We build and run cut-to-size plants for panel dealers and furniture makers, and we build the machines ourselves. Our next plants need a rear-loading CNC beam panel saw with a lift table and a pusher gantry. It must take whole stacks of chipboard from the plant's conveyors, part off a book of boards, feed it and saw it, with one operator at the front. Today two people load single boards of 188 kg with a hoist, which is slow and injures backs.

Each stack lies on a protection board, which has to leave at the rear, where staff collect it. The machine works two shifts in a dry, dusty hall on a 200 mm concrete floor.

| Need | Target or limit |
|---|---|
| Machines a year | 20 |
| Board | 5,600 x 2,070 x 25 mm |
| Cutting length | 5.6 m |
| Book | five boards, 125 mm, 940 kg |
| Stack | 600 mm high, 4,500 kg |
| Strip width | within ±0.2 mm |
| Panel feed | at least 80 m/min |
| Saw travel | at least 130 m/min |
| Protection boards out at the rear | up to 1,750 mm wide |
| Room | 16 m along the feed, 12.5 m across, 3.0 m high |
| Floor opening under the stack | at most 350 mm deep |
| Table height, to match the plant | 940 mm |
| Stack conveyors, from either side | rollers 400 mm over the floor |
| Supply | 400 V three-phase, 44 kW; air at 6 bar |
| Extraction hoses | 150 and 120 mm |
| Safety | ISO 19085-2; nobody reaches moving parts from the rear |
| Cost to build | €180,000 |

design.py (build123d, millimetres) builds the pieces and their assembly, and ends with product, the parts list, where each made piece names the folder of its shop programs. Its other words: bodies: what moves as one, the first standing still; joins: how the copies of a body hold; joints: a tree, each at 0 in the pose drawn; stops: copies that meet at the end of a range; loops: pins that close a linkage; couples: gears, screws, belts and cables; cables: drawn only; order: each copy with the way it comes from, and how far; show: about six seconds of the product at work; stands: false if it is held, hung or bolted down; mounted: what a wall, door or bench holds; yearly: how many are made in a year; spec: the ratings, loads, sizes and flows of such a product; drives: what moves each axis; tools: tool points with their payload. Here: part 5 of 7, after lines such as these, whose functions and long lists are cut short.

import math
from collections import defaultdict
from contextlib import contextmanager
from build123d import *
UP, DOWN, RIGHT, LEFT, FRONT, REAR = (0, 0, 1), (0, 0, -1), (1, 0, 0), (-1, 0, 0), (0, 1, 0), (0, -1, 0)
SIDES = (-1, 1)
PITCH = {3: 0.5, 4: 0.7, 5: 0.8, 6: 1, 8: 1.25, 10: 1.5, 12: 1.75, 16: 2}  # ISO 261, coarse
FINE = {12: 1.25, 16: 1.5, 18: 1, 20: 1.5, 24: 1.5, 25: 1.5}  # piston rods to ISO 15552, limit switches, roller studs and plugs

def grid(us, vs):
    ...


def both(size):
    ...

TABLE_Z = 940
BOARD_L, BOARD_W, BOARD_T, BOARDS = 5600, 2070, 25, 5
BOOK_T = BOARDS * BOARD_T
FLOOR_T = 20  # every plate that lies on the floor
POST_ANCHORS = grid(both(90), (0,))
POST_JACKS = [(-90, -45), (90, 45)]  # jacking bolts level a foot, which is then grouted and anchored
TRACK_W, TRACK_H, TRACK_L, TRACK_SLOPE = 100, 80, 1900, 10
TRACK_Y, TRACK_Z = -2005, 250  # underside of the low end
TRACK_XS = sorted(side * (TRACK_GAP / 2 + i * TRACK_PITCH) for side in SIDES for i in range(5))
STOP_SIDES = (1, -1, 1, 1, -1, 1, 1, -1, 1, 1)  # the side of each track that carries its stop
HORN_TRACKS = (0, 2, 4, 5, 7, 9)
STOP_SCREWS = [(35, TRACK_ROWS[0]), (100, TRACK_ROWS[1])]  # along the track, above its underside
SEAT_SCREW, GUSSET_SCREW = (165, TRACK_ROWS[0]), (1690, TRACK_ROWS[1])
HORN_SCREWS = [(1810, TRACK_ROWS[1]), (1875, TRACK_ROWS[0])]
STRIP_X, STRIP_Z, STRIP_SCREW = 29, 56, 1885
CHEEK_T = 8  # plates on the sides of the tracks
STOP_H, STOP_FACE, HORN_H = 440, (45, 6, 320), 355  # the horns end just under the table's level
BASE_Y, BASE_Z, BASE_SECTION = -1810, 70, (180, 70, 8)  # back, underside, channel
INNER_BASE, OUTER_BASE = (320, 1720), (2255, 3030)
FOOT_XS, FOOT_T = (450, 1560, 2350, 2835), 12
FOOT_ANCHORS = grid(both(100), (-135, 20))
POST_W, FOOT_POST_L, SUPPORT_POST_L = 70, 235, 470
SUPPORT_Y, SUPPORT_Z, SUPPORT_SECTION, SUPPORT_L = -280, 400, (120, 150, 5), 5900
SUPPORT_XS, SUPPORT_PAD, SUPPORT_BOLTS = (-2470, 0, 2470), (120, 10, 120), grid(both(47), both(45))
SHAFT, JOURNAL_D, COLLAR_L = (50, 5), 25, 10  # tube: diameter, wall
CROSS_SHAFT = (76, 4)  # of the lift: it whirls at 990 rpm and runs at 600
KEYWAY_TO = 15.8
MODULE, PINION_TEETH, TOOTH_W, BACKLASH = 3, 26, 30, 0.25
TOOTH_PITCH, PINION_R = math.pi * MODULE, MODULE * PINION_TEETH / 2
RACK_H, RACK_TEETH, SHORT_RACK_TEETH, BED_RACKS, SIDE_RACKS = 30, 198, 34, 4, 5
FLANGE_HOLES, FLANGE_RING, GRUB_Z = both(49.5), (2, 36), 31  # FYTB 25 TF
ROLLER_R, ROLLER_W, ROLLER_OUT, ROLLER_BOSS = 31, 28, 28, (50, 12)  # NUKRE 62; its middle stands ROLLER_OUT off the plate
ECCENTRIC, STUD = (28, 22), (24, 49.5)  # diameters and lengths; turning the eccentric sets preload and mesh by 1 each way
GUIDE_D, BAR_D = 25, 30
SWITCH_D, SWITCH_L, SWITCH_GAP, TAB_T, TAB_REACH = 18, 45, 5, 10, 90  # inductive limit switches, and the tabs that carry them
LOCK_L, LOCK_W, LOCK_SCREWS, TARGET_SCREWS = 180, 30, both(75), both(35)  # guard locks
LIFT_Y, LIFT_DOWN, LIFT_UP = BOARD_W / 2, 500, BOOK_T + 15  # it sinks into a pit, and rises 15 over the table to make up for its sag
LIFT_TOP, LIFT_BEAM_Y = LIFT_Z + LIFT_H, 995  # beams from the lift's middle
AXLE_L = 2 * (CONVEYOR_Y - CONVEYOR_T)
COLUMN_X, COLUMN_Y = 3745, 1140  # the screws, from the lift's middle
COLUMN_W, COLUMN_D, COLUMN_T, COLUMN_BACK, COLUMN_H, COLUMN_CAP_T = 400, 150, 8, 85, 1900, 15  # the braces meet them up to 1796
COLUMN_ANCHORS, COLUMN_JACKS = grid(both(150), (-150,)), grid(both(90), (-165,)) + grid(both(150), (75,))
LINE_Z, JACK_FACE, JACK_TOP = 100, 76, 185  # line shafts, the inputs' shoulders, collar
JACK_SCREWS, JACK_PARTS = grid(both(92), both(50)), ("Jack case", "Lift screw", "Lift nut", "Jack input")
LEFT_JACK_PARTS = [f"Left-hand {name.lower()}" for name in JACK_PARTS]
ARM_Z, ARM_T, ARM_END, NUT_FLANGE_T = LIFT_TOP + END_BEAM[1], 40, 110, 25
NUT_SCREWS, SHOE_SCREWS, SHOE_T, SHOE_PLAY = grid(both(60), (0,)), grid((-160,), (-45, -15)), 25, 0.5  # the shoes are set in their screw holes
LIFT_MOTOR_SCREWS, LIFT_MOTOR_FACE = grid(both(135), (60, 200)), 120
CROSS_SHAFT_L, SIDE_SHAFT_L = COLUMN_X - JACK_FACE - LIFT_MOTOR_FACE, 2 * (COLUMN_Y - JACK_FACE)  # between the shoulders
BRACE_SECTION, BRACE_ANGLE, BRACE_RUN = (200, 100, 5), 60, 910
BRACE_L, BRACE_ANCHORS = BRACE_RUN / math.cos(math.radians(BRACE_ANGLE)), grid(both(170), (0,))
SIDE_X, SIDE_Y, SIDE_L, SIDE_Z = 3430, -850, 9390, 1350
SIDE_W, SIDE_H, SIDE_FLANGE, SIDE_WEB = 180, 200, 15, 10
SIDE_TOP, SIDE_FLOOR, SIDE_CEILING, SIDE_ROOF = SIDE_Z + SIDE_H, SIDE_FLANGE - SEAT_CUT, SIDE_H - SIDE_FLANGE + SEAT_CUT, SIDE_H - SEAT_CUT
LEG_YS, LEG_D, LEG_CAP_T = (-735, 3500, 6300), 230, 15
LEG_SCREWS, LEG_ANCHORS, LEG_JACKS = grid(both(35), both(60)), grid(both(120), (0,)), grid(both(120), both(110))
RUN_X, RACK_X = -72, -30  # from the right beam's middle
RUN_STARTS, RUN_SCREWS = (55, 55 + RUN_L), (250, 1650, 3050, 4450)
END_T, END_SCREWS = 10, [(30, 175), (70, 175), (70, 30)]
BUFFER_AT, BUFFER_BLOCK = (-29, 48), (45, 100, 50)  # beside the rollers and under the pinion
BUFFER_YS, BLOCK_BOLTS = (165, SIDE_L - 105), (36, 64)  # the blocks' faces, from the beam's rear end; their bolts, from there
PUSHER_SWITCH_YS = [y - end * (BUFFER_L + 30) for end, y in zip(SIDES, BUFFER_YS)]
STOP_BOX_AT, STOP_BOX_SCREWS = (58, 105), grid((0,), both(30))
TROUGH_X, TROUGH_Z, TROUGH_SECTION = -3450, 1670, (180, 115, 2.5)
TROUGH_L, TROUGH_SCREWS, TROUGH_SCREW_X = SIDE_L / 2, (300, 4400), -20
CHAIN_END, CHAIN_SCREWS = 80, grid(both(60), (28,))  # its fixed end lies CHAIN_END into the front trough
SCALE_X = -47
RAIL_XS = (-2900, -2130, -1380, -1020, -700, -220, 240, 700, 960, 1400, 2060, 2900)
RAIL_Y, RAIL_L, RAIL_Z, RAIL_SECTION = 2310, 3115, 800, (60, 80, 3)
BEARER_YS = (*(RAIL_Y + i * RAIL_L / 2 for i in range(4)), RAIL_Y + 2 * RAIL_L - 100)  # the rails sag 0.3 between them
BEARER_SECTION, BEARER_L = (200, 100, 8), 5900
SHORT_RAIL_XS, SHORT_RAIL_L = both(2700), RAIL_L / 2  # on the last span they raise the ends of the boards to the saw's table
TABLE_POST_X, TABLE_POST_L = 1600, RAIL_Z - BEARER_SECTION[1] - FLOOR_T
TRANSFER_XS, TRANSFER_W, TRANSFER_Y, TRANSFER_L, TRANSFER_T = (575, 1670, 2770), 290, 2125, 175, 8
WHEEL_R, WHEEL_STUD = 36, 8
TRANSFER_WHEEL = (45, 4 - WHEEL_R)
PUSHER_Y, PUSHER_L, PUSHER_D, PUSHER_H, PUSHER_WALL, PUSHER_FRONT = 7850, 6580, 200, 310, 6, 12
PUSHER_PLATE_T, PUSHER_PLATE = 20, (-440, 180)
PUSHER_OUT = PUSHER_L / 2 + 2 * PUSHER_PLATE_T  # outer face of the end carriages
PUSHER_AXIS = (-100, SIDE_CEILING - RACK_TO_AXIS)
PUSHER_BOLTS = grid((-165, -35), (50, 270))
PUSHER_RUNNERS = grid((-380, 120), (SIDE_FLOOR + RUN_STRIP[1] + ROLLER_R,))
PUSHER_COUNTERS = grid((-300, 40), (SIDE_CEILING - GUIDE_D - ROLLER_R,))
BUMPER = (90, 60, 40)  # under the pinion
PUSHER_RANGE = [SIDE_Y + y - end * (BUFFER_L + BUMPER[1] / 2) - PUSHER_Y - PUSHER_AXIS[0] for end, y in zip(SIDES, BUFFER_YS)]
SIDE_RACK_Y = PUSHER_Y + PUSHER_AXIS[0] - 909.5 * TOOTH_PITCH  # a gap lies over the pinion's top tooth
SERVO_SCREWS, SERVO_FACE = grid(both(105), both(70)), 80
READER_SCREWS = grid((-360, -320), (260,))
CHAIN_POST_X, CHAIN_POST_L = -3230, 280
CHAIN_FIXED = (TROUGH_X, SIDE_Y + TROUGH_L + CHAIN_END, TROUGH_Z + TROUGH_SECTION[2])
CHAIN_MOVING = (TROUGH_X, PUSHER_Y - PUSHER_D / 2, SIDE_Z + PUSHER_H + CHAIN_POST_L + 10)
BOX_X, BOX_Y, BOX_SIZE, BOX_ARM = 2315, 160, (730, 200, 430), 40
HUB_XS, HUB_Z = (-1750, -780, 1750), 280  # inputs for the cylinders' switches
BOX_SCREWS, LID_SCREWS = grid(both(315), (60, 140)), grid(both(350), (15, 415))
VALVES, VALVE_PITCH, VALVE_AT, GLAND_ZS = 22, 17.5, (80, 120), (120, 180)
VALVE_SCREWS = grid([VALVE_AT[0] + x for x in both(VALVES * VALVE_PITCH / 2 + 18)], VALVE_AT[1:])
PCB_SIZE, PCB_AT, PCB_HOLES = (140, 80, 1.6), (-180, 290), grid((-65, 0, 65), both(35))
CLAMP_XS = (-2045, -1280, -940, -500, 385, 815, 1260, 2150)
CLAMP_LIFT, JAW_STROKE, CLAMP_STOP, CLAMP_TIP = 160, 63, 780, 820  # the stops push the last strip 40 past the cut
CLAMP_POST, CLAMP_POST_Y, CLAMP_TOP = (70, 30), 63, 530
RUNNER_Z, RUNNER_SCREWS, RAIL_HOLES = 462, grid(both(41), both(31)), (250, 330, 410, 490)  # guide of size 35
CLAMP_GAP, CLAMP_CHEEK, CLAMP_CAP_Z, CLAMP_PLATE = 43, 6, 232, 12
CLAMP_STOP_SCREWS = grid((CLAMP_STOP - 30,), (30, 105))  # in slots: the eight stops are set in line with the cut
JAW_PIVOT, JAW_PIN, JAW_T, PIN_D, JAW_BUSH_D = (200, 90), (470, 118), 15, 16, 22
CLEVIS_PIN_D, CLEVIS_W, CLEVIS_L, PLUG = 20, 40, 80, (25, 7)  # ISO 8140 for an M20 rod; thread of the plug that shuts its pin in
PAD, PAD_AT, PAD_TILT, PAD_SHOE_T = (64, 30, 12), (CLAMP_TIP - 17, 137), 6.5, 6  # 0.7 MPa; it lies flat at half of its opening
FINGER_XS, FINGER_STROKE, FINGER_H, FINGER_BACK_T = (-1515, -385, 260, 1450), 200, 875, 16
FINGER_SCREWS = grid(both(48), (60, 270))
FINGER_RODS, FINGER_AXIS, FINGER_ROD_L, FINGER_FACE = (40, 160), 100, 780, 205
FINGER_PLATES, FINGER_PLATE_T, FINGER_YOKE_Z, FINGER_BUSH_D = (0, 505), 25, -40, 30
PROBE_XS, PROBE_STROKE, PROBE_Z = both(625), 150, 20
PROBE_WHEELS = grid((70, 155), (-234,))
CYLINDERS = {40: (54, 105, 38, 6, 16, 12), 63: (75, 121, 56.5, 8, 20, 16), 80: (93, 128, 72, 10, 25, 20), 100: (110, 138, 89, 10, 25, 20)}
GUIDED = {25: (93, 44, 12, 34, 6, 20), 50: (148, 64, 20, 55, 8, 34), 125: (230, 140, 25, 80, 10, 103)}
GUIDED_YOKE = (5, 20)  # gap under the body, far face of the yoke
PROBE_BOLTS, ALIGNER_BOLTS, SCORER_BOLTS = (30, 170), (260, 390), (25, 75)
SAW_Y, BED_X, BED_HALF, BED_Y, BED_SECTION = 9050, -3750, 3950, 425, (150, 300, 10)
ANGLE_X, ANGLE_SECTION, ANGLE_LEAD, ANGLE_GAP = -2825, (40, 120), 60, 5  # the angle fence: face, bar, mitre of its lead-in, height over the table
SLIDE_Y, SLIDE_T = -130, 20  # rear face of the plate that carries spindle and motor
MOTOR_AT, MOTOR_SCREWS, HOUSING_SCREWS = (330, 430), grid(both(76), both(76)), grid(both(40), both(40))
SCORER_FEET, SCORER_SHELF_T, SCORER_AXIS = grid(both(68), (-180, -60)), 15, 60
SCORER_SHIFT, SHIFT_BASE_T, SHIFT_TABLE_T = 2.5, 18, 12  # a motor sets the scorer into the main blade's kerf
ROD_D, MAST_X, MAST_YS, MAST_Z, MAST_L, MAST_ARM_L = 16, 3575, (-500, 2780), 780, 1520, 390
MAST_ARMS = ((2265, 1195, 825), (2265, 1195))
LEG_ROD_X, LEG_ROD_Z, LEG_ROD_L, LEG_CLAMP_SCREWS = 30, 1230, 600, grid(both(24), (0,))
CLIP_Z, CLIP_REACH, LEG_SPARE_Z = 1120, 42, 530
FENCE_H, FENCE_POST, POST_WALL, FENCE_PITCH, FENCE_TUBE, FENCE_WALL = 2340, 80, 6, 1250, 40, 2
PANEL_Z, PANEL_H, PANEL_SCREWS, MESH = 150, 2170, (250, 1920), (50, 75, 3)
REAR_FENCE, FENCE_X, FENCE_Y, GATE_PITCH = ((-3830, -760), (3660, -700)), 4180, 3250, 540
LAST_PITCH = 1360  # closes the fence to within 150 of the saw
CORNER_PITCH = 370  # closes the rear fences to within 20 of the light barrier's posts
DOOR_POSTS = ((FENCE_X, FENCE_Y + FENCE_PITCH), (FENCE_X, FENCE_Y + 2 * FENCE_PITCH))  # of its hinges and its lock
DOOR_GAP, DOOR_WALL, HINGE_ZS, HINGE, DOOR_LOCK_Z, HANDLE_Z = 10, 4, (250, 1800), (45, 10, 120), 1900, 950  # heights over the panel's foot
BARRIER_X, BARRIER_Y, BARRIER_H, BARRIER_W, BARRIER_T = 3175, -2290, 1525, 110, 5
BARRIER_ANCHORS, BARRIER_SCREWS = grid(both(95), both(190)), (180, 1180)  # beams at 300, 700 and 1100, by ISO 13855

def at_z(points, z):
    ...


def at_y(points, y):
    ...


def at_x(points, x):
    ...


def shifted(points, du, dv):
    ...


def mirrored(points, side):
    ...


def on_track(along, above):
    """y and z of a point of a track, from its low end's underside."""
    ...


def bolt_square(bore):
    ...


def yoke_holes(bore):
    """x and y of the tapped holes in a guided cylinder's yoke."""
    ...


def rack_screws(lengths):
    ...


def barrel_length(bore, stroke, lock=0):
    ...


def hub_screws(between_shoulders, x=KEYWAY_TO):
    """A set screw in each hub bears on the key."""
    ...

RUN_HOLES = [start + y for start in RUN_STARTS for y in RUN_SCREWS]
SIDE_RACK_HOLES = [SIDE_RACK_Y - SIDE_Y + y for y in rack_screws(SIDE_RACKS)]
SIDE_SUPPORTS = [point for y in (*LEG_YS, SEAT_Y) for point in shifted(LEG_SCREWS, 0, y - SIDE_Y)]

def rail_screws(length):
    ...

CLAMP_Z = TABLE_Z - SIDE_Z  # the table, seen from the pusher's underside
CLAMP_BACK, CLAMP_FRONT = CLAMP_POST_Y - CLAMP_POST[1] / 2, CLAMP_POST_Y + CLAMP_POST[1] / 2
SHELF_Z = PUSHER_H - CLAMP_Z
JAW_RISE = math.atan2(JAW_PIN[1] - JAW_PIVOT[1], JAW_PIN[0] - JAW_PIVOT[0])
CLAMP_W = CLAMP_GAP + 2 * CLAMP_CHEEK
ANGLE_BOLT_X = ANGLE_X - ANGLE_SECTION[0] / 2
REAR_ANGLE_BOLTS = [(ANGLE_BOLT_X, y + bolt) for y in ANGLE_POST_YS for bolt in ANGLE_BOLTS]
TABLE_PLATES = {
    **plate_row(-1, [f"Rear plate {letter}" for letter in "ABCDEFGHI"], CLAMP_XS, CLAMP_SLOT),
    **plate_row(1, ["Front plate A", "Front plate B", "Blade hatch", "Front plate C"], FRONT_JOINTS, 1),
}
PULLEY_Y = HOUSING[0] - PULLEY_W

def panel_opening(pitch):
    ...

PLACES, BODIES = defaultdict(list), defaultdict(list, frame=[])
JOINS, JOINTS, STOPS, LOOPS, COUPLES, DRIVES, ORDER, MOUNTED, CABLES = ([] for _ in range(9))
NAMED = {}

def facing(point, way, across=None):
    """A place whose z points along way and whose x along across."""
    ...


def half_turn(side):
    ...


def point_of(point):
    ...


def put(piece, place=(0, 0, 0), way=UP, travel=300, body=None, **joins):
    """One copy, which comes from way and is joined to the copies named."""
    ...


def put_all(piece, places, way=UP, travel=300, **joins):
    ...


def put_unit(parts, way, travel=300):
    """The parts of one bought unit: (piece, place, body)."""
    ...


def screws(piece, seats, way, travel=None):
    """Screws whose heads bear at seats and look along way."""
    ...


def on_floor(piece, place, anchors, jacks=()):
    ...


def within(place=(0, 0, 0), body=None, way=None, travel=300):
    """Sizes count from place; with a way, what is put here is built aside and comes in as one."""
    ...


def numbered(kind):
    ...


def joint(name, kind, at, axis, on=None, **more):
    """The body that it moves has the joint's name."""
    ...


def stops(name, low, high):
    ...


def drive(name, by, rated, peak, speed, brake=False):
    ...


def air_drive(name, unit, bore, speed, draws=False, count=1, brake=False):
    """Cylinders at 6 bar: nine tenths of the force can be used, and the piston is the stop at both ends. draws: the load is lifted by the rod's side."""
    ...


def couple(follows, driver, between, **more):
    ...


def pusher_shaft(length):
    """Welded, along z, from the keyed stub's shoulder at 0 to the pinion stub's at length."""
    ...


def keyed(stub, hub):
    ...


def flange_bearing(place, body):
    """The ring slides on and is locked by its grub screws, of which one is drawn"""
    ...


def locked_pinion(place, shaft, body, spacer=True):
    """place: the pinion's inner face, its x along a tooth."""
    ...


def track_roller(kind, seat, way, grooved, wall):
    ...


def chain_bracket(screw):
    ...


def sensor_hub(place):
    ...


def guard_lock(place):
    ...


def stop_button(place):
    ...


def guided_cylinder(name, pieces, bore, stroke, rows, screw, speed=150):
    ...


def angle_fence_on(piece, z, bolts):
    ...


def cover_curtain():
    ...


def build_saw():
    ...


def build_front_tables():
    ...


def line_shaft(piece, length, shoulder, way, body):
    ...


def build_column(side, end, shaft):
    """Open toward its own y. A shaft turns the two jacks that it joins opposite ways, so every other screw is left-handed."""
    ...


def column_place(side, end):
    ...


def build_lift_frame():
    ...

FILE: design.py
def build_lift():
    joint("lift", "slide", (0, LIFT_Y, LIFT_TOP), UP, range=[-LIFT_DOWN, LIFT_UP])
    columns = {}
    with within((0, LIFT_Y, 0)):
        joint("lift shaft", "hinge", (0, COLUMN_Y, LINE_Z), RIGHT)
        shafts = {side: joint(numbered("lift side shaft"), "hinge", (side * COLUMN_X, 0, LINE_Z), FRONT) for side in SIDES}
        with within((0, COLUMN_Y, 0)):
            on_floor("Lift motor plate", (0, 0, 0), grid(both(210), (110,)))
            motor = put_unit([("Lift gearmotor", (0, 0, 0), None), ("Lift gearmotor output", facing((0, 0, LINE_Z), RIGHT, UP), "lift shaft")], UP)
            screws("Hex bolt M12x35", at_z(LIFT_MOTOR_SCREWS, FLOOR_T + 20), UP)
        for side in SIDES:
            out = (side, 0, 0)
            line_shaft("Lift cross shaft", CROSS_SHAFT_L, (side * LIFT_MOTOR_FACE, COLUMN_Y, LINE_Z), out, "lift shaft")
            with within(column_place(side, 1), way=out):
                columns[side, 1] = build_column(side, 1, shafts[side])
            line_shaft("Lift side shaft", SIDE_SHAFT_L, (side * COLUMN_X, COLUMN_Y - JACK_FACE, LINE_Z), REAR, shafts[side])
        with within(body="lift", way=REAR, travel=2600):
            arms = build_lift_frame()
        for side in SIDES:
            with within(column_place(side, -1), way=REAR):
                columns[side, -1] = build_column(side, -1, shafts[side])
        for (side, end), parts in columns.items():
            with within(column_place(side, end)):
                MOUNTED.extend(put_all("Anchor", at_z(COLUMN_ANCHORS, FLOOR_T), UP, 60))
                with within(body="lift"):
                    put_all("Cap screw M12x60", at_z(NUT_SCREWS, ARM_Z + ARM_T), [(0, 0, 110), (0, 250, 0)])
            if side < 0:
                foot = (-COLUMN_X - COLUMN_W / 2 - BRACE_RUN, end * (COLUMN_Y + 5), 0)
                put("Brace", Pos(*foot) * Pos(0, 0, FLOOR_T) * Rot(0, 90 - BRACE_ANGLE, 0), UP, weld=[on_floor("Brace foot", foot, BRACE_ANCHORS), parts["channel"]])
    far = columns[1, 1]
    stops("lift", (far["nut"], far["case"]), (arms[1, 1], far["stop"]))
    drive("lift", motor, 72000, 144000, 45, True)  # 11 kW, 175 N m at 600 rpm, 2 : 1 jacks, screws 33% efficient


def build_book():
    """The work has no joint: it lies on the rollers, and fingers and clamps move it."""
    joint("book", "slide", (0, LIFT_Y, TABLE_Z), FRONT, "lift", range=[0, PUSHER_Y + PUSHER_RANGE[1] + CLAMP_STOP], after={"lift": BOOK_T, **{j["name"]: CLAMP_LIFT for j in JOINTS if j["name"].startswith("clamp lift")}}, lifts_off=True)
    below = ()
    for i in range(BOARDS):
        below = put("Board" if i < BOARDS - 1 else "Top board", (0, LIFT_Y, TABLE_Z - BOOK_T + i * BOARD_T), UP, body="book", rests=below)


# ---------------------------------------------------------------- Side beams and roller table


def pusher_buffer(side, end):
    y, (x, z) = BUFFER_YS[end > 0], BUFFER_AT
    with within(way=[(0, 0, 5), (-side * 150, 0, 0)]):
        put("Buffer block", Pos(-side * SIDE_WEB / 2, y + end * BUFFER_BLOCK[1] / 2, z) * half_turn(side))
        buffer = put("Buffer", facing((side * x, y, z), (0, -end, 0)), (0, -end, 0), 30)
    screws("Hex bolt M12x35", [(side * SIDE_WEB / 2, y + end * bolt, z) for bolt in BLOCK_BOLTS], (side, 0, 0))
    return buffer


def build_side_beam(side):
    out, hand = (side, 0, 0), "Side" if side > 0 else "Left"
    for y in LEG_YS:
        with within((side * SIDE_X, y, 0)):
            foot = on_floor("Leg foot", (0, 0, 0), LEG_ANCHORS, LEG_JACKS)
            web = put("Leg web", (0, 0, FLOOR_T), weld=foot)
            flanges = [put("Sensor leg flange" if y == LEG_YS[0] or (side, y) == (1, LEG_YS[1]) else "Leg flange", Pos(0, end * (LEG_D - SIDE_FLANGE) / 2, FLOOR_T) * half_turn(side), weld=[foot, web]) for end in SIDES]
            put("Leg cap", (0, 0, SIDE_Z - LEG_CAP_T / 2), weld=flanges)
    with within((side * SIDE_X, SIDE_Y, SIDE_Z)):
        with within(way=UP, travel=1500):
            bottom = put(f"{hand} bottom flange", (0, 0, SIDE_FLANGE / 2))
            web = put("Side web", weld=bottom)
            top = put(f"{hand} top flange", (0, 0, SIDE_H - SIDE_FLANGE / 2), weld=web)
            put("Side end rib", Pos(0, 7.5, 0) * half_turn(side), REAR, weld=[bottom, top])
            put("Side front plate", (0, SIDE_L + END_T / 2, 0), FRONT, weld=[bottom, top])
            for y in MAST_YS:
                put("Mast holder", Pos(side * (MAST_X - SIDE_X), y - SIDE_Y, SIDE_H / 2) * half_turn(side), out, weld=web)
            for i in range(2) if side < 0 else ():
                put("Trough bearer", (TROUGH_X + SIDE_X + TROUGH_SCREW_X + 30, i * TROUGH_L, SIDE_H), weld=top)
            NAMED["front buffer"] = pusher_buffer(side, 1)
            put("Limit switch", facing((side * SIDE_WEB / 2, PUSHER_SWITCH_YS[side < 0], BUFFER_AT[1]), out), out, 20)
            NAMED["side rack"] = put("Side rack", (side * RACK_X, SIDE_RACK_Y - SIDE_Y, SIDE_CEILING), (-side, 0, 0))
            screws("Cap screw M8x25", at_z(grid((side * RACK_X,), SIDE_RACK_HOLES), SIDE_H), UP)
            for start in RUN_STARTS:
                put("Pusher guide bar", (side * RUN_X, start, SIDE_CEILING - GUIDE_D / 2), (-side, 0, 0))
                put("Running strip", (side * RUN_X, start, SIDE_FLOOR), (-side, 0, 0))
            screws("Cap screw M8x25", at_z(grid((side * RUN_X,), RUN_HOLES), SIDE_ROOF), UP)
            screws("Cap screw M8x25", at_z(grid((side * RUN_X,), RUN_HOLES), 0), DOWN)
            if side > 0:
                put("Scale tape", (SCALE_X, 100, SIDE_ROOF), glue=top)
        for half in SIDES:
            put_all("Hex bolt M12x30", [facing((x, y, -LEG_CAP_T), DOWN) for x, y in SIDE_SUPPORTS if x * half > 0], [(0, 0, -45), (half * 100, 0, 0)])


def close_side_beams():
    for side in SIDES:
        with within((side * SIDE_X, SIDE_Y, SIDE_Z)):
            buffer = pusher_buffer(side, -1)
            put("Side end plate", Pos(0, -END_T / 2, 0) * half_turn(side), REAR)
            screws("Hex bolt M8x20", at_y(mirrored(END_SCREWS, side), -END_T), REAR)
    stops("pusher", (NAMED["bumper"], buffer), (NAMED["bumper"], NAMED["front buffer"]))
    stop_button((-SIDE_X - STOP_BOX_AT[0], SIDE_Y - END_T, SIDE_Z + STOP_BOX_AT[1]))
    floor = TROUGH_Z + TROUGH_SECTION[2]
    for i in range(2):
        put("Trough", (TROUGH_X, SIDE_Y + i * TROUGH_L, TROUGH_Z), [(0, 0, 120), (-300, 0, 0)] if i else UP)
        screws("Cap screw M6x10", at_z(grid((TROUGH_X + TROUGH_SCREW_X,), [SIDE_Y + i * TROUGH_L + y for y in TROUGH_SCREWS]), floor), UP)
    with within(CHAIN_FIXED):
        chain_bracket("Cap screw M6x16")
        put_all("Nut M6", at_z(CHAIN_SCREWS, -TROUGH_SECTION[2] - 5.2), DOWN, 20)
    with within(CHAIN_MOVING, "pusher"):
        chain_bracket("Cap screw M6x12")


def build_roller_table():
    bearers = []
    for y, piece in zip(BEARER_YS, ("End bearer", "Plain bearer", "Middle bearer", "Plain bearer", "End bearer")):
        posts = [put("Table post", (x, y, FLOOR_T), weld=on_floor("Post foot", (x, y, 0), POST_ANCHORS, POST_JACKS)) for x in both(TABLE_POST_X)]
        bearers.append(put(piece, (0, y, RAIL_Z - BEARER_SECTION[1] / 2), weld=posts))
    NAMED["rear bearer"] = bearers[0]
    for y, under in zip(BEARER_YS[3:], bearers[3:]):
        put("Angle fence post", (ANGLE_BOLT_X, y, RAIL_Z), weld=under)
    rails = [(x, y, RAIL_L, "Rail", "Wide wheel strip" if abs(x) > 1200 else "Narrow wheel strip") for x, y in grid(RAIL_XS, (RAIL_Y, RAIL_Y + RAIL_L))]
    rails += [(x, BEARER_YS[3], SHORT_RAIL_L, "Short rail", "Short wheel strip") for x in SHORT_RAIL_XS]
    top, seats = RAIL_Z + RAIL_SECTION[1], []
    for x, y, length, rail, strip in rails:
        seats += shifted(rail_screws(length), x, y)
        put(rail, (x, y, RAIL_Z))
        put_all("Rail sleeve", at_z(seats[-2:], RAIL_Z + RAIL_SECTION[2]), UP, 100)
        put(strip, (x, y, top))
    screws("Cap screw M8x100", at_z(seats, top + 8), UP)
    with within((0, SAW_Y, 0)):
        angle_fence_on("Angle fence", TABLE_Z + ANGLE_GAP, REAR_ANGLE_BOLTS)


def build_transfer():
    for x in sorted(side * x for side in SIDES for x in TRANSFER_XS):
        with within((x, TRANSFER_Y, TABLE_Z - 4)):
            put("Transfer shoe", weld=NAMED["rear bearer"])
            for side in SIDES:
                put("Guide wheel", facing((side * TRANSFER_W / 2, *TRANSFER_WHEEL), (side, 0, 0)), (side, 0, 0), 30)


# ---------------------------------------------------------------- The pusher


def build_clamp():
    lift, piston_body, jaw = numbered("clamp lift"), numbered("clamp"), numbered("jaw")
    put("Runner block", (0, 0, RUNNER_Z), FRONT)
    screws("Cap screw M8x25", at_y(shifted(RUNNER_SCREWS, 0, RUNNER_Z), 12), FRONT)
    joint(lift, "slide", (0, CLAMP_BACK, RUNNER_Z), UP, range=[0, CLAMP_LIFT])
    top = SHELF_Z + CLAMP_PLATE
    air_drive(lift, put_unit([("Clamp lift cylinder", Pos(0, CLAMP_POST_Y, top) * Rot(0, 0, 180), None), ("Clamp lift piston", (0, CLAMP_POST_Y, top - CLAMP_LIFT), lift)], UP), 40, 200, draws=True)
    screws("Cap screw M6x25", at_z(shifted(bolt_square(40), 0, CLAMP_POST_Y), SHELF_Z), DOWN)
    put("Clamp rod nut", (0, CLAMP_POST_Y, CLAMP_TOP), DOWN, 40, lift)
    with within(body=lift, way=DOWN, travel=600):
        joint(piston_body, "slide", (0, *JAW_PIN), DOWN, range=[0, JAW_STROKE])
        joint(jaw, "hinge", (0, *JAW_PIVOT), RIGHT)
        sole = put("Lower jaw")
        post = put("Clamp post", (0, CLAMP_POST_Y, 0), weld=sole)
        cheeks = [put(piece, (side * (CLAMP_GAP + CLAMP_CHEEK) / 2, 0, 0), weld=[sole, post]) for side, piece in zip(SIDES, ("Clamp cheek", "Open clamp cheek"))]
        put("Clamp cap", (0, JAW_PIN[0], CLAMP_CAP_Z + CLAMP_PLATE / 2), weld=cheeks)
        with within(body=jaw, way=FRONT, travel=700):
            lever = put("Upper jaw")
            put("Jaw bush", facing((0, *JAW_PIVOT), RIGHT), RIGHT, 50, press=lever)
            with within(Pos(0, *PAD_AT) * Rot(PAD_TILT, 0, 0)):
                put("Jaw pad", way=DOWN, travel=30, glue=put("Pad shoe", (0, 0, PAD[2]), DOWN, 30, weld=lever))
        put("Clamp stop", ((CLAMP_CHEEK - CLAMP_GAP) / 2, 0, 0), FRONT, 100)
        screws("Cap screw M6x12", at_x(CLAMP_STOP_SCREWS, -CLAMP_W / 2), LEFT)
        screws("Jaw pivot screw", [(CLAMP_W / 2, *JAW_PIVOT)], RIGHT, 90)
        put("Lock nut M12", facing((-CLAMP_W / 2, *JAW_PIVOT), LEFT), LEFT, 30)
        at = (0, JAW_PIN[0], CLAMP_CAP_Z + CLAMP_PLATE)
        cylinder = put_unit([("Jaw cylinder", Pos(*at) * Rot(0, 0, 180), None), ("Jaw piston", at, piston_body)], UP)
        screws("Cap screw M10x25", at_z(shifted(bolt_square(80), *at[:2]), CLAMP_CAP_Z), DOWN)
        put("Clevis pin", facing((-CLEVIS_W / 2, *JAW_PIN), RIGHT), RIGHT, 70, piston_body, press=cylinder[1])  # a push fit, shut in by cheek and plug
        screws("Cheek plug", [(CLAMP_W / 2, *JAW_PIN)], RIGHT, 20)
        put("Clamp rail", way=REAR)
        screws("Cap screw M8x35", at_y(grid((0,), RAIL_HOLES), CLAMP_BACK - 17), REAR)
        LOOPS.append({"between": [jaw, piston_body], "type": "slot", "at": point_of((0, *JAW_PIN)), "axis": list(RIGHT), "along": [0, math.cos(JAW_RISE), math.sin(JAW_RISE)]})
        air_drive(piston_body, cylinder, 80, 50)


def build_finger(side):
    name = joint(numbered("finger"), "slide", (0, FINGER_AXIS, 0), DOWN, range=[0, FINGER_STROKE])
    top = FINGER_PLATES[1] + FINGER_PLATE_T
    with within(way=FRONT):
        back = put("Finger back", (0, FINGER_BACK_T / 2, 0))
        guides = put_all("Finger guide", [(0, 0, z) for z in FINGER_PLATES], FRONT, weld=back)
        for z, guide in zip(FINGER_PLATES, guides):
            put_all("Finger bush", [(0, y, z + FINGER_PLATE_T) for y in FINGER_RODS], UP, 50, press=guide)
        at = (0, FINGER_AXIS, top)
        air_drive(name, put_unit([("Finger cylinder", Pos(*at) * Rot(0, 0, side * 90), None), ("Finger piston", at, name)], UP, 650), 63, 150)
        screws("Cap screw M8x40", at_z(shifted(bolt_square(63), 0, FINGER_AXIS), FINGER_PLATES[1]), DOWN)
        with within((0, 0, FINGER_YOKE_Z), name):
            with within(way=DOWN):
                put("Finger", (0, FINGER_FACE - 10, 0), FRONT, weld=put("Finger yoke"))
            put("Finger rod nut", (0, FINGER_AXIS, -28), DOWN, 30)
            put_all("Finger rod", at_z(grid((0,), FINGER_RODS), 0), UP, 1000)
            screws("Cap screw M10x40", at_z(grid((0,), FINGER_RODS), -20), DOWN)
    screws("Cap screw M10x30", at_y(FINGER_SCREWS, FINGER_BACK_T), FRONT)


def build_probe():
    name = numbered("probe")
    with within(Rot(0, 0, 180)):
        guided_cylinder(name, ("Probe cylinder", "Probe yoke"), 25, PROBE_STROKE, PROBE_BOLTS, "Cap screw M6x50")
    with within((0, 0, -GUIDED_YOKE[1]), name):
        with within(way=DOWN):
            flange = put("Probe flange", Pos(0, 0, -4) * Rot(0, 0, 180))
            put("Probe foot", way=DOWN, weld=flange)
            put_all("Guide wheel", [facing(point, RIGHT) for point in at_x(PROBE_WHEELS, 10)], RIGHT, 30)
        screws("Cap screw M6x20", at_z([(x, -y) for x, y in yoke_holes(25)], -8), DOWN)


def build_valve_box():
    length, depth, height = BOX_SIZE
    with within(way=UP):
        box = put("Valve box")
        put("Hose grommet", travel=20, snap=box)
        put("Valve terminal", (VALVE_AT[0], 14, VALVE_AT[1]), FRONT)
        screws("Cap screw M6x20", at_y(VALVE_SCREWS, 26), FRONT)
        put("Valve board", facing((PCB_AT[0], 14, PCB_AT[1]), FRONT, RIGHT), FRONT)
        screws("Cap screw M3x8", at_y(shifted(PCB_HOLES, *PCB_AT), 14 + PCB_SIZE[2]), FRONT)
        put_all("Gland", [facing((-length / 2, depth / 2, z), LEFT) for z in GLAND_ZS], LEFT, 30)
    screws("Cap screw M6x12", at_z(BOX_SCREWS, 2), UP)
    put("Valve box lid", (0, depth + 1, 0), FRONT)
    screws("Cap screw M6x12", at_y(LID_SCREWS, depth + 2), FRONT)


def build_pusher():
    y, z = PUSHER_AXIS
    joint("pusher", "slide", (0, PUSHER_Y + y, SIDE_Z + z), FRONT, range=list(PUSHER_RANGE), after={f"clamp lift {i + 1}": CLAMP_LIFT for i in range(len(CLAMP_XS))})
    stubs, inside = {}, PUSHER_OUT - PUSHER_PLATE_T
    with within((0, PUSHER_Y, SIDE_Z), "pusher"):
        joint("pusher shaft", "hinge", (0, y, z), RIGHT)
        with within(way=REAR, travel=PUSHER_Y - SIDE_Y + 800):
            beam = put("Pusher beam")
            front = put("Pusher front", (0, -PUSHER_FRONT / 2, 0), FRONT, weld=beam)
            for side in SIDES:
                put("Pusher flange", (side * (PUSHER_L + PUSHER_PLATE_T) / 2, 0, 0), (side, 0, 0), weld=[beam, front])
            put_all("Clamp shelf", [(x, CLAMP_POST_Y, PUSHER_H + CLAMP_PLATE / 2) for x in CLAMP_XS], weld=beam)
            put_all("Box arm", [(BOX_X + x, 0, PUSHER_H) for x in both(BOX_SCREWS[-1][0])], weld=beam)
            post = put("Chain post", (CHAIN_POST_X, -PUSHER_D / 2, PUSHER_H), weld=beam)
            put("Chain arm", (CHAIN_POST_X, -PUSHER_D / 2, PUSHER_H + CHAIN_POST_L + 5), weld=post)
            motor = put_unit([("Pusher gearmotor", (0, y, z), None), ("Pusher gearmotor output", facing((0, y, z), RIGHT, UP), "pusher shaft")], FRONT)
            screws("Cap screw M10x25", at_y(shifted(SERVO_SCREWS, 0, z), 15), FRONT)
            for side in SIDES:
                out = (side, 0, 0)
                with within(facing((side * SERVO_FACE, y, z), out, UP), "pusher shaft", out, PUSHER_L / 2 + 100):
                    inner, stubs[side] = pusher_shaft(PUSHER_OUT + FLANGE_RING[0] - SERVO_FACE)
                keyed(inner, motor[1])
                with within(way=out):
                    carriage = put("End carriage", (side * (inside + PUSHER_PLATE_T / 2), 0, 0))
                    NAMED["bumper"] = put("Bumper", (side * (PUSHER_OUT + BUMPER[0] / 2), y, BUFFER_AT[1] + 2 - BUMPER[2] / 2), out, weld=carriage)
                    put_all("Roller boss", [facing(seat, out) for seat in at_x(PUSHER_RUNNERS + PUSHER_COUNTERS, side * PUSHER_OUT)], out, weld=carriage)
                screws("Cap screw M12x35", at_x(PUSHER_BOLTS, side * PUSHER_OUT), out)
                flange_bearing(facing((side * PUSHER_OUT, y, z), out, FRONT), "pusher shaft")
                for seat in at_x(PUSHER_RUNNERS + PUSHER_COUNTERS, side * PUSHER_OUT):
                    track_roller("pusher roller", seat, out, side < 0 and seat[1:] in PUSHER_COUNTERS, PUSHER_PLATE_T)
            put("Read head", (PUSHER_OUT, 0, 0), RIGHT)
            screws("Cap screw M5x16", at_x(READER_SCREWS, PUSHER_OUT + 6), RIGHT)
            for x in CLAMP_XS:
                with within((x, 0, CLAMP_Z)):
                    build_clamp()
            for x in FINGER_XS:
                with within((x, 0, 0)):
                    build_finger(math.copysign(1, x))
            for x in HUB_XS:
                sensor_hub((x, 0, HUB_Z))
            for x in PROBE_XS:
                with within((x, -PUSHER_D, PROBE_Z)):
                    build_probe()
            with within((BOX_X, BOX_Y, PUSHER_H + BOX_ARM)):
                build_valve_box()
        for side in SIDES:
            pinion = locked_pinion(facing((side * (SIDE_X + RACK_X - TOOTH_W / 2), y, z), (side, 0, 0), UP), stubs[side], "pusher shaft")
    couple("pusher shaft", "pusher", [pinion, NAMED["side rack"]], ratio=math.degrees(1 / PINION_R))
    drive("pusher", motor, 2470, 7400, 1500, True)  # 4 kW, 12.7 N m, 8 : 1, on pinions of 78; pushing a full book off its stack asks 3200 N for a few seconds


# ---------------------------------------------------------------- Chute, sensors and guards


def chute_foot(x, y, post):
    with within((x, y, 0)):
        MOUNTED.append(put("Sole plate", (0, 0, FLOOR_T / 2)))
        base = put("Foot plate", (0, 0, FLOOR_T + FOOT_T / 2))
        name = put(post, (0, 0, FLOOR_T + FOOT_T), weld=base)
        put_all("Foot anchor", at_z(FOOT_ANCHORS, FLOOR_T + FOOT_T), UP, 60)
    return name


def build_chute():
    bases, middle = {}, SUPPORT_Z + SUPPORT_SECTION[1] / 2
    for side in SIDES:
        for piece, ends in (("Inner base beam", INNER_BASE), ("Outer base beam", OUTER_BASE)):
            posts = [chute_foot(side * x, BASE_Y + POST_W / 2, "Foot post") for x in FOOT_XS if ends[0] < x < ends[1]]
            bases[side, ends == OUTER_BASE] = put(piece, (side * sum(ends) / 2, BASE_Y, BASE_Z + BASE_SECTION[0] / 2), UP, weld=posts)
    for x in SUPPORT_XS:
        post = chute_foot(x, SUPPORT_Y - SUPPORT_PAD[1] - POST_W / 2, "Support post")
        put("Support pad", (x, SUPPORT_Y - SUPPORT_PAD[1] / 2, middle), weld=post)
    beam = put("Support beam", (0, SUPPORT_Y + SUPPORT_SECTION[0] / 2, middle))
    screws("Hex bolt M8x20", at_y([bolt for x in SUPPORT_XS for bolt in shifted(SUPPORT_BOLTS, x, middle)], SUPPORT_Y - SUPPORT_PAD[1]), REAR)
    beside, face = (TRACK_W + CHEEK_T) / 2, TRACK_W / 2 + CHEEK_T
    for i, (x, stop_side) in enumerate(zip(TRACK_XS, STOP_SIDES)):
        side = 1 if x > 0 else -1
        seat_side = 1 if abs(x) - face < (OUTER_BASE if abs(x) > INNER_BASE[1] else INNER_BASE)[0] + 20 else -1
        with within((x, TRACK_Y, TRACK_Z)):
            put("Track seat", (side * seat_side * beside, 0, 0), weld=bases[side, abs(x) > INNER_BASE[1]])
            put("Track gusset", (-side * beside, *on_track(*GUSSET_SCREW)), weld=beam)
            with within(Rot(TRACK_SLOPE, 0, 0)):
                with within(way=UP):
                    put("Track")
                    put_all("Track strip", at_z(grid(both(STRIP_X), (0,)), STRIP_Z), FRONT, TRACK_L + 20)
                    screws("Cap screw M6x30", at_z(grid(both(STRIP_X), (STRIP_SCREW,)), STRIP_Z + 18.5), UP)
                    with within(way=(stop_side, 0, 0)):
                        post = put("Track stop", (stop_side * beside, 0, 0))
                        put("Stop face", (stop_side * beside, 70 + STOP_FACE[1] / 2, STOP_H - STOP_FACE[2]), FRONT, weld=post)
                    screws("Hex bolt M6x16", at_x(STOP_SCREWS, stop_side * face), (stop_side, 0, 0))
                for hole, way in ((SEAT_SCREW, side * seat_side), (GUSSET_SCREW, -side)):
                    screws("Hex bolt M6x16", at_x([hole], way * face), (way, 0, 0))
            if i in HORN_TRACKS:
                put("Horn", (-side * beside, *on_track(TRACK_L, 0)), (-side, 0, 0), 60)
                screws("Hex bolt M6x16", at_x([on_track(*hole) for hole in HORN_SCREWS], -side * face), (-side, 0, 0))


def build_sensors():
    for side in SIDES:
        out = (side, 0, 0)
        for y, heights in zip(MAST_YS, MAST_ARMS):
            with within((side * MAST_X, y, 0)):
                mast = put("Mast", (0, 0, MAST_Z), UP, 800)
                screws("Set screw M8x12", [(side * (ROD_D / 2 + 12), 0, SIDE_Z + SIDE_H / 2)], out)
                for z in sorted(heights, key=lambda z: abs(z - SIDE_Z)):
                    cross = put("Cross clamp", (0, 0, z), UP if z > SIDE_Z else DOWN, 70 if z > SIDE_Z else z - MAST_Z + 30, clamp=mast)
                    arm = put("Mast arm", facing((side * 55, -20, z), (-side, 0, 0)), (-side, 0, 0), 120, clamp=cross)
                    put("Light sensor", (-side * 270, -20, z), (-side, 0, 0), 130, clamp=arm)
        with within((side * (SIDE_X + LEG_ROD_X), SIDE_Y, LEG_ROD_Z)):
            holder = put("Foot clamp", way=REAR)
            screws("Cap screw M6x20", at_y(LEG_CLAMP_SCREWS, -8), REAR)
            rod = put("Leg rod", (0, -30, 30 - LEG_ROD_L), DOWN, 80, clamp=holder)
            put("Cable clip", Pos(0, -30, CLIP_Z - LEG_ROD_Z) * half_turn(side), DOWN, LEG_ROD_L - 100, clamp=rod)
            put("Edge sensor", (0, -30, 80 - LEG_ROD_L), DOWN, 90, clamp=rod)
            sensor_hub((0, LEG_D, 0))
    sensor_hub((SIDE_X + LEG_ROD_X, LEG_YS[1] + LEG_D / 2, LEG_ROD_Z))


def fence_post(x, y, turn=90):
    foot = on_floor("Post foot", Pos(x, y, 0) * Rot(0, 0, turn), POST_ANCHORS)
    return put("Door post" if (x, y) == DOOR_POSTS[1] else "Fence post", (x, y, FLOOR_T), weld=foot)


def between_posts(a, b):
    return facing(((a[0] + b[0]) / 2, (a[1] + b[1]) / 2, PANEL_Z), UP, (b[0] - a[0], b[1] - a[1], 0))


def panel_frame(stile, rail, mesh, half):
    first = put(stile, Pos(-half - FENCE_TUBE / 2, 0, 0) * half_turn(-1))
    rails = put_all(rail, [(0, 0, z) for z in (FENCE_TUBE / 2, PANEL_H - FENCE_TUBE / 2)], RIGHT, weld=first)
    second = put(stile, (half + FENCE_TUBE / 2, 0, 0), RIGHT, weld=rails)
    put(mesh, (0, (FENCE_TUBE + MESH[2]) / 2, PANEL_H / 2), FRONT, weld=[first, second])
    return first

def fence_panel(a, b, way=FRONT):
    pitch = round(math.dist(a, b))
    kind, half = {FENCE_PITCH: "Fence", GATE_PITCH: "Gate", LAST_PITCH: "Last", CORNER_PITCH: "Corner"}[pitch], panel_opening(pitch) / 2
    with within(between_posts(a, b)):
        with within(way=way, travel=150):
            panel_frame("Fence stile", f"{kind} rail", f"{kind} mesh", half)
        for side in SIDES:
            screws("Cap screw M6x10", at_x(grid((0,), PANEL_SCREWS), side * (half + FENCE_TUBE - FENCE_WALL)), (-side, 0, 0), 60)


def build_door(post):
    """It opens outward, once the drives stand and its lock has let go."""
    half, leaf_y = panel_opening(FENCE_PITCH) / 2 - DOOR_GAP, (FENCE_TUBE - FENCE_POST) / 2
    hinges = [(-half - FENCE_TUBE - DOOR_GAP / 2, -FENCE_POST / 2 - HINGE[1], z) for z in HINGE_ZS]
    with within(between_posts(*DOOR_POSTS)):
        joint("door", "hinge", hinges[0], DOWN, range=[0, 180], lifts_off=True, holds_by="hand")
        pins = put_all("Hinge pin half", hinges, REAR, weld=post)
        lock = guard_lock(facing((FENCE_PITCH / 2, -FENCE_POST / 2, DOOR_LOCK_Z), RIGHT, UP))
        with within(body="door"):
            with within(way=[(0, 0, 125), (DOOR_GAP - 2, 0, 0), (0, -300, 0)]):
                with within((0, leaf_y, 0)):
                    stile = panel_frame("Door stile", "Door rail", "Fence mesh", half)
                sleeves = put_all("Hinge sleeve half", hinges, REAR, weld=stile)
            with within((half + FENCE_TUBE / 2, -FENCE_POST / 2, 0)):
                target = put("Door target", (0, 0, DOOR_LOCK_Z), REAR)
                screws("Cap screw M6x45", [(0, -LOCK_W - 6, DOOR_LOCK_Z + z) for z in TARGET_SCREWS], REAR)
                put("Door handle", (0, 0, HANDLE_Z), REAR)
                screws("Cap screw M6x12", [(0, -6, HANDLE_Z + z) for z in LOCK_SCREWS], REAR)
    stops("door", (target, lock), (sleeves[0], pins[0]))


def build_guards():
    for side, (x, y), closing in zip(SIDES, REAR_FENCE, (GATE_PITCH, CORNER_PITCH)):
        with within(Pos(side * BARRIER_X, BARRIER_Y, 0) * half_turn(side)):
            base = on_floor("Barrier foot", (0, 0, 0), BARRIER_ANCHORS)
            post = put("Barrier post", (0, 0, FLOOR_T), weld=base)
            for end in SIDES:
                put("Barrier gusset", Pos(-15, end * BARRIER_W / 2, FLOOR_T) * half_turn(end), weld=[base, post])
            put("Light barrier", (BARRIER_W / 2 - 5, 0, FLOOR_T), LEFT)
            screws("Cap screw M5x10", at_x(grid((0,), [FLOOR_T + z for z in BARRIER_SCREWS]), BARRIER_W / 2 - 9), LEFT)
        corner = (x, y - FENCE_PITCH - CORNER_PITCH)
        far = [(side * FENCE_X, FENCE_Y + i * FENCE_PITCH) for i in range(4)]
        for run in ([(x, y), (x, y - FENCE_PITCH), corner], [(side * (FENCE_X + FENCE_PITCH), FENCE_Y), *far, (side * (FENCE_X - GATE_PITCH), far[-1][1])]):
            posts = [fence_post(*at) for at in run]
            for post, a, b in zip(posts, run, run[1:]):
                if (a, b) == DOOR_POSTS:
                    build_door(post)
                else:
                    fence_panel(a, b)
        last = (run[-1][0], run[-1][1] + LAST_PITCH)
        fence_post(*last, turn=0)
        fence_panel(run[-1], last, (0, -side, 0))
        beside_barrier = (x - side * closing, corner[1])
        put("Fence post", (*beside_barrier, FLOOR_T), weld=base)
        fence_panel(corner, beside_barrier, (0, side, 0))


def build_gantry():
    for side in SIDES:
        build_side_beam(side)
    build_pusher()
    close_side_beams()


def build_machine():
    build_saw()
    build_front_tables()
    cover_curtain()
    build_lift()
    build_roller_table()
    build_gantry()
    build_transfer()
    build_chute()
    build_sensors()
    build_guards()
    build_book()


def copies(piece, shape):
    return [shape.moved(place) for place in PLACES[piece]]


build_machine()

# ---------------------------------------------------------------- Materials, finishes and bought parts

STEEL, SHAFTING, ALLOY = "mild steel S235", "hardened shaft steel", "alloy steel 42CrMo4"
GREY, BLUE, BLACK = "#bcc8d6 paint", "#1546b4 paint", "#17181c paint"
BRIGHT, ZINC, DARK = "steel", "zinc steel", "blackened steel"
# Painted pieces over 6 m are too long for the paint line, and are sprayed with their weldments, in no step of their own
# Every screw and nut that has no lock of its own goes in with threadlocker.
MADE = {
    (STEEL, GREY): """Foot plate, Foot post, Support post, Support pad, Inner base beam, Outer base beam, Support beam, Track stop, Stop face, Track seat, Track gusset, Horn,
        Inner roller plate, Middle roller plate, Outer roller plate, Mirrored roller plate, End roller plate, Column, Column foot, Column cap, Lift stop, Brace, Brace foot, Lift motor plate,
        Side top flange, Side bottom flange, Left top flange, Left bottom flange, Side web, Side end rib, Side end plate, Side front plate, Leg flange, Sensor leg flange, Leg web, Leg foot, Leg cap, Seat gusset,
        Trough bearer, Mast holder, Post foot, End bearer, Middle bearer, Table post, Rail, Transfer shoe, Pusher beam, Pusher front, Pusher flange, End carriage, Bumper,
        Chain post, Chain arm, Box arm, Clamp shelf, Probe flange, Probe foot, Bed foot, Bed leg, Guide ledge, Rack ledge, Skirt, Plain bearer, Roller boss, Tension block,
        Rear left bed beam, Rear right bed beam, Front left bed beam, Front right bed beam, Blower pad, Last rail, Carriage front, Carriage rear, Carriage floor, Carriage end, Saw slide, Saw lug,
        Air tray, Air tray end, Air table leg, Fence stile, Fence rail, Gate rail, Barrier foot, Barrier post, Barrier gusset, Corner rail, Door stile, Door rail,
        Rear bed leg, Switch tab, Short rail, Angle fence post, Chain lug, Chip sleeve, Chip spout, Chip hood rim, Chip hood back, Chip hood front, Chip hood post""",
    (STEEL, BLUE): """Lift top flange, Lift bottom flange, Lift web, Lift stiffener, Lift middle stiffener, Lift cross beam, Lift end beam, Lift end cap, Finger back, Finger guide,
        Rear upright, Front upright, Bed cap, Bridge, Rack post, End cover, Left bed end, Right bed end, Dust port""",
    ("structural steel S355", BLUE): "Lift arm",
    (STEEL, BLACK): "Fence post, Door post, Pusher shaft, Levelling shaft, Air table top",
    ("structural steel S355", DARK): "Clamp post, Lower jaw, Clamp cheek, Open clamp cheek, Clamp cap, Clamp stop, Upper jaw, Pad shoe, Strip aligner, Strip aligner post, Strip aligner lug",
    ("structural steel S355", BLACK): "Drive stub, Pinion stub, Shaft plug",
    (STEEL, ZINC): "Sole plate, End washer, Pinion spacer, Bar bracket, Scorer shelf, Finger yoke, Finger, Leg rod, Rail sleeve, Buffer block, Bearing cover",
    (STEEL, BRIGHT): ", ".join(name for name in (*TABLE_PLATES, "Hatch ledge") if name != "Blade hatch"),
    ("aluminium 5052-H32", "aluminium"): "Rear sole, Front sole, Press front wall, Press rear wall, Press lid, Press rib, Press end, Lug gusset, Curtain rail, Curtain rail floor, Curtain rail wall, Curtain cover, Curtain cover rib, Blade hatch",
    ("aluminium 6061-T6", "aluminium"): "Press lug, Angle fence, Front angle fence",
    ("galvanised steel DX51D", ZINC): "Trough, Chain tray",
    ("wear steel 450 HB", BRIGHT): "Running strip",
    (SHAFTING, BRIGHT): "Pusher guide bar, Carriage guide bar, Press guide bar, Saw guide bar, Finger rod",
    ("steel C45", DARK): "Levelling rack, Spindle housing, Spindle spacer, Blade flange, Scorer flange",
    (ALLOY, BRIGHT): "Pinion, Spindle",
    ("aluminium 6063-T6", "aluminium"): "Track",
    ("brass C360", "brass"): "Mast, Mast arm",
    ("phosphor bronze", "bronze"): "Jaw bush, Finger bush",
    ("acetal (POM)", "white plastic"): "Guide shoe, Aligner pad, Shaft hanger",
    ("ABS", "#3d3a30 plastic"): "Curtain flap",
    ("rubber NR", "black rubber"): "Jaw pad, Rear sole rubber, Front sole rubber",
    ("FR4", "green plastic"): "Valve board",
}
STANDARDS = {"Cap screw": "ISO4762", "Hex bolt": "ISO4017", "Flat screw": "ISO10642", "Set screw": "ISO4026"}


def thread(d, starts, way, length, male=False, pitch=None):
    return [{"male": male, "d": d, "pitch": pitch or PITCH[d], "from": list(start), "to": list(Vector(start) + Vector(way) * length)} for start in starts]


def bought(name, finish, grams, threads=(), **more):
    material = "rubber" if "rubber" in finish else "PA6" if "plastic" in finish else "aluminium" if finish == "aluminium" else "steel"
    return {"bought": name, "finish": finish, "material": material, "grams": grams, "threads": list(threads), **more}


def air_cylinder(barrel, rod, bore, stroke, grams, extras, reach=None, length=0, lock=0):
    name = f"air cylinder ISO 15552, {bore} x {stroke}, 6 bar, with {extras}"
    bolt, tip = CYLINDERS[bore][3], CYLINDERS[bore][5]
    tapped = thread(bolt, at_z(bolt_square(bore), 0), UP, 18) + thread(bolt, at_z(bolt_square(bore), barrel_length(bore, stroke, lock)), DOWN, 18)
    return {barrel: bought(name, "aluminium", grams[0], tapped), rod: bought(name, "chrome", grams[1], [] if reach is None else thread(tip, [(0, 0, -reach)], DOWN, length, True, FINE[tip]))}


def guided_unit(kind, bore, stroke, grams, extras="reed switch"):
    name = f"guided air cylinder {bore} x {stroke}, 6 bar, with {extras}"
    tapped = thread(GUIDED[bore][4], at_z(yoke_holes(bore), -GUIDED_YOKE[1]), UP, GUIDED_YOKE[1] - GUIDED_YOKE[0])
    return {f"{kind} cylinder": bought(name, "aluminium", grams[0]), f"{kind} yoke": bought(name, "chrome", grams[1], tapped)}


def screw_jack(name, parts):
    tapped = thread(12, at_z(NUT_SCREWS, 0), DOWN, NUT_FLANGE_T)
    return dict(zip(parts, (bought(name, "dark grey paint", 19000), bought(name, BRIGHT, 34000), bought(name, "bronze", 5600, tapped), bought(name, BRIGHT, 790))))


ORIGIN = [(0, 0, 0)]
JACK, LEFT_JACK = (f"lead screw jack Tr60x9 {hand}-hand, 50 kN, with bevel gearbox 2:1 and bronze nut" for hand in ("right", "left"))
SCORER_SLIDE = "linear actuator, slide of stroke 5 with self-locking lead screw, 24 V servo motor with IO-Link"
SAFETY_EDGE = "safety switch bar 6700 long, 40 of travel in its carrier, 24 V, two channels"
HOLDING = "piloted check valves on both ports"  # they shut the air in when the supply is dumped
LIFT_MOTOR = "geared motor 400 V 11 kW, 600 rpm, with brake and absolute encoder"
PUSHER_MOTOR = "servo gearmotor 400 V 4 kW, bevel gearbox 8:1, with brake and absolute encoder"
CARRIAGE_MOTOR = "servo motor 400 V 2 kW, planetary gearbox 5:1, with brake and absolute encoder"
SAW_MOTOR, SCORER_MOTOR = "saw motor 400 V 21 kW, 2930 rpm, with brake", "flat saw motor 400 V 2.2 kW, 4300 rpm, with arbor"
DRUM_MOTOR, CONVEYOR_ROLLER = "drum motor 108 x 2094, 400 V 0.25 kW, 12 m/min", "conveyor roller 108 x 2094 on sealed ball bearings"
ROLLER, GROOVED_ROLLER = "eccentric track roller NUKRE 62", "eccentric track roller 62 with groove for a 25 bar"
AXLE_THREADS = thread(12, [(0, 0, AXLE_L / 2)], DOWN, 26) + thread(12, [(0, 0, -AXLE_L / 2)], UP, 26)
STUD_THREAD = thread(STUD[0], [(0, 0, ROLLER_BOSS[1] - STUD[1])], UP, 25, True, FINE[24])
BOUGHT = {
    "Board": {"bought": "chipboard 5600 x 2070 x 25", "finish": "#c2a468 paint", "material": "MDF", "grams": 188000, "prop": True},
    "Top board": {"bought": "faced chipboard 5600 x 2070 x 25", "finish": "white paint", "material": "MDF", "grams": 188000, "prop": True},
    "Anchor": bought("floor anchor M16 with nut and washer", ZINC, 150),
    "Foot anchor": bought("levelling stud M16 with nut and washer", ZINC, 170, thread(16, ORIGIN, DOWN, FOOT_T + FLOOR_T, True)),
    "Rod nut": {"bought": "ISO4035 M20x1.5"},
    "Clamp rod nut": {"bought": "ISO4035 M12x1.25"},
    "Finger rod nut": {"bought": "ISO4035 M16x1.5"},
    "Roller nut": {"bought": "ISO4035 M24x1.5"},
    "Lock nut M12": {"bought": "ISO7040 M12"},
    "Nut M8": {"bought": "ISO4032 M8"},
    "Washer M12": {"bought": "ISO7089 M12"},
    "Wide washer M8": bought("large washer ISO 7093, 8", ZINC, 6),
    "Wide washer M12": bought("large washer ISO 7093, 12", ZINC, 22),
    "Locking set": bought("keyless locking set 25 x 50 x 20, 350 N m, clamped by 8 screws", BRIGHT, 250),
    "Key": bought("parallel key DIN 6885 A 8x7x25", BRIGHT, 10),
    "Long key": bought("parallel key DIN 6885 A 8x7x40", BRIGHT, 17),
    "Jaw pivot screw": bought("shoulder screw ISO 7379 16 x 55, M12", DARK, 135, thread(12, [(0, 0, -CLAMP_W)], DOWN, 18, True)),
    "Cheek plug": bought("blanking plug M25x1.5, thread 7 long", ZINC, 30, thread(PLUG[0], ORIGIN, DOWN, PLUG[1], True, FINE[PLUG[0]])),
    "Clevis pin": {"bought": "ISO2338 20x40"},
    "Drive pin": {"bought": "ISO2338 10x18"},
    "Gland": {"bought": "GLAND M16"},
    "Bed rack": bought("hardened rack, module 3, 30 x 30, 4 lengths of 1866", DARK, 46000, thread(8, at_z(grid((0,), rack_screws(BED_RACKS)), 0), DOWN, 16)),
    "Side rack": bought("hardened rack, module 3, 30 x 30, 5 lengths of 1866", DARK, 58000, thread(8, at_z(grid((0,), rack_screws(SIDE_RACKS)), 0), DOWN, 16)),
    "Track strip": bought("mini wheel strip 25 x 1900", "black plastic", 1400),
    "Wide wheel strip": bought("wheel strip 54 x 3115, wheels of 56", "black plastic", 5200),
    "Narrow wheel strip": bought("wheel strip 28 x 3115, wheels of 56", "black plastic", 2600),
    "Short wheel strip": bought("wheel strip 54 x 1558, wheels of 56", "black plastic", 2600),
    "Guide wheel": bought("polyurethane wheel 72 on stud M8", "black plastic", 190, thread(WHEEL_STUD, ORIGIN, DOWN, 8, True)),
    "Buffer": bought("hydraulic safety shock absorber 45 x 195, stroke 48, 1360 J, with stud M12", DARK, 1300, thread(12, ORIGIN, DOWN, 18, True)),
    "Flange buffer": bought("hydraulic safety shock absorber 45 x 195, stroke 48, 1360 J, with front flange", DARK, 1550),
    "Limit switch": bought("inductive proximity switch M18x1, 24 V, range 8", "chrome", 60, thread(SWITCH_D, ORIGIN, DOWN, TAB_T, True, FINE[SWITCH_D])),
    "Guard lock": bought("magnetic guard lock 24 V, 500 N, coded, two safe outputs", "black plastic", 550),
    "Hatch target": bought("coded target of a magnetic guard lock, straight", DARK, 600),
    "Door target": bought("coded target of a magnetic guard lock, cranked", DARK, 850),
    "Door handle": bought("bow handle 150", "black plastic", 90),
    "Hinge pin half": bought("weld-on lift-off hinge 120, half with pin 12", BLACK, 500),
    "Hinge sleeve half": bought("weld-on lift-off hinge 120, half with sleeve", GREY, 420),
    "Suction duct": bought("slotted suction duct 150 x 162 x 7815", "aluminium", 34000),
    "Duct lip": bought("EPDM lip of a slotted suction duct, 60 x 3 x 7815", "black rubber", 1600),
    "Suction shoe": bought("travelling shoe of a slotted suction duct, 500 long", "black plastic", 600),
    "Air nozzle": bought("knurled press-in ball valve nozzle 14 for air tables", ZINC, 8),
    "Flange bearing": bought("flange bearing FYTB 25 TF, with grub screws", "dark grey paint", 450),
    "Flange bearing ring": bought("flange bearing FYTB 25 TF, with grub screws", BRIGHT, 110, thread(6, [(0, JOURNAL_D / 2, GRUB_Z)], FRONT, 4.5)),
    "Spindle bearing": bought("ball bearing 6207-2RS C3", BRIGHT, 190),
    "Spindle bearing ring": bought("ball bearing 6207-2RS C3", BRIGHT, 100),
    "Pulley bearing": bought("cylindrical roller bearing NU 207 C3, greased", BRIGHT, 200),
    "Pulley bearing ring": bought("cylindrical roller bearing NU 207 C3, greased", BRIGHT, 100),
    "Roller stud": bought(ROLLER, BRIGHT, 400, STUD_THREAD),
    "Roller ring": bought(ROLLER, BRIGHT, 480),
    "Grooved roller stud": bought(GROOVED_ROLLER, BRIGHT, 400, STUD_THREAD),
    "Grooved roller ring": bought(GROOVED_ROLLER, BRIGHT, 600),
    "Ball bushing": bought("linear ball bushing 30 in tandem housing", "aluminium", 1750),
    "Runner block": bought("linear guide runner block, size 35, long", BRIGHT, 1700),
    "Clamp rail": bought("linear guide profile rail, size 35", BRIGHT, 1950),
    "Conveyor axle": bought(CONVEYOR_ROLLER, ZINC, 8200, AXLE_THREADS),
    "Conveyor roller": bought(CONVEYOR_ROLLER, ZINC, 20500),
    "Drum motor stator": bought(DRUM_MOTOR, ZINC, 16500, AXLE_THREADS),
    "Drum motor shell": bought(DRUM_MOTOR, ZINC, 21500),
    **screw_jack(JACK, JACK_PARTS),
    **screw_jack(LEFT_JACK, LEFT_JACK_PARTS),
    "Lift cross shaft": bought("line shaft 76 x 3543 with two elastomer couplings and keyed hubs 25, 325 N m", BLACK, 28000, thread(8, hub_screws(CROSS_SHAFT_L), RIGHT, CROSS_SHAFT[0] / 2 + 3 - KEYWAY_TO)),
    "Lift side shaft": bought("line shaft 50 x 2122 with two elastomer couplings and keyed hubs 25, 160 N m", BLACK, 12500, thread(8, hub_screws(SIDE_SHAFT_L), RIGHT, SHAFT[0] / 2 + 3 - KEYWAY_TO)),
    "Lift gearmotor": bought(LIFT_MOTOR, "dark grey paint", 142000),
    "Lift gearmotor output": bought(LIFT_MOTOR, BRIGHT, 3000),
    "Pusher gearmotor": bought(PUSHER_MOTOR, BLACK, 38000),
    "Pusher gearmotor output": bought(PUSHER_MOTOR, BRIGHT, 1900),
    "Carriage servo": bought(CARRIAGE_MOTOR, BLACK, 15000),
    "Carriage servo output": bought(CARRIAGE_MOTOR, BRIGHT, 800),
    "Saw motor": bought(SAW_MOTOR, "dark grey paint", 72000, thread(12, at_z(MOTOR_SCREWS, SLIDE_Y + SLIDE_T), UP, 18)),
    "Saw motor rotor": bought(SAW_MOTOR, BRIGHT, 24000, thread(8, [(0, 0, PULLEY_Y + 1)], UP, 22)),
    "Scorer slide base": bought(SCORER_SLIDE, DARK, 3200, thread(8, at_z(SCORER_FEET, -SHIFT_BASE_T), UP, SHIFT_BASE_T - 1)),
    "Scorer slide table": bought(SCORER_SLIDE, DARK, 3100, thread(8, at_z(SCORER_FEET, SHIFT_TABLE_T), DOWN, SHIFT_TABLE_T)),
    "Scorer motor": bought(SCORER_MOTOR, "aluminium", 10500),
    "Scorer rotor": bought(SCORER_MOTOR, BRIGHT, 4300, thread(10, [(0, 0, 6)], DOWN, 22)),
    "Main blade": bought("carbide saw blade 450 x 4.8 x 75, 60 teeth, two pin holes", BRIGHT, 3900),
    "Scoring blade": bought("carbide scoring blade 180 x 4.8 to 5.6 x 45, 30 conical teeth", BRIGHT, 620),
    "Spindle pulley": bought("ribbed belt pulley 10 PK 105, bored 25 with keyway", DARK, 2500),
    "Motor pulley": bought("ribbed belt pulley 10 PK 140, bored 38 with keyway", DARK, 4400),
    "Belt": bought("ribbed belt 10 PK 1240", "black rubber", 240),
    "Chain bracket": bought("end bracket of an energy chain 160 x 50", "black plastic", 280),
    "Nut M6": {"bought": "ISO4032 M6"},
    "Scale tape": bought("magnetic scale tape 10 x 8990", DARK, 560),
    "Read head": bought("magnetic scale read head 24 V with bracket", "aluminium", 220),
    "Valve box": bought("steel enclosure 730 x 430 x 200", GREY, 12500, thread(6, at_y(LID_SCREWS, BOX_SIZE[1]), REAR, 16) + thread(6, at_y(VALVE_SCREWS, 14), REAR, 12)
                        + thread(3, at_y(shifted(PCB_HOLES, *PCB_AT), 14), REAR, 10) + thread(16, at_x(grid((BOX_SIZE[1] / 2,), GLAND_ZS), -BOX_SIZE[0] / 2), RIGHT, 8, pitch=1.5)),
    "Hose grommet": bought("EPDM grommet strip for 2 mm sheet, 1014 long", "black rubber", 25),
    "Valve box lid": bought("steel enclosure lid 730 x 430", GREY, 4900),
    "Valve terminal": bought("valve terminal 24 V, 22 five-way valves, 6 bar", "aluminium", 5200),
    "Saw valve terminal": bought("valve terminal 24 V, 10 five-way valves, 6 bar, with two proportional pressure regulators", "aluminium", 2950),
    "Sensor hub": bought("safe input and output module 24 V, 8 sockets M12 with IO-Link, bus in and out", "black plastic", 380),
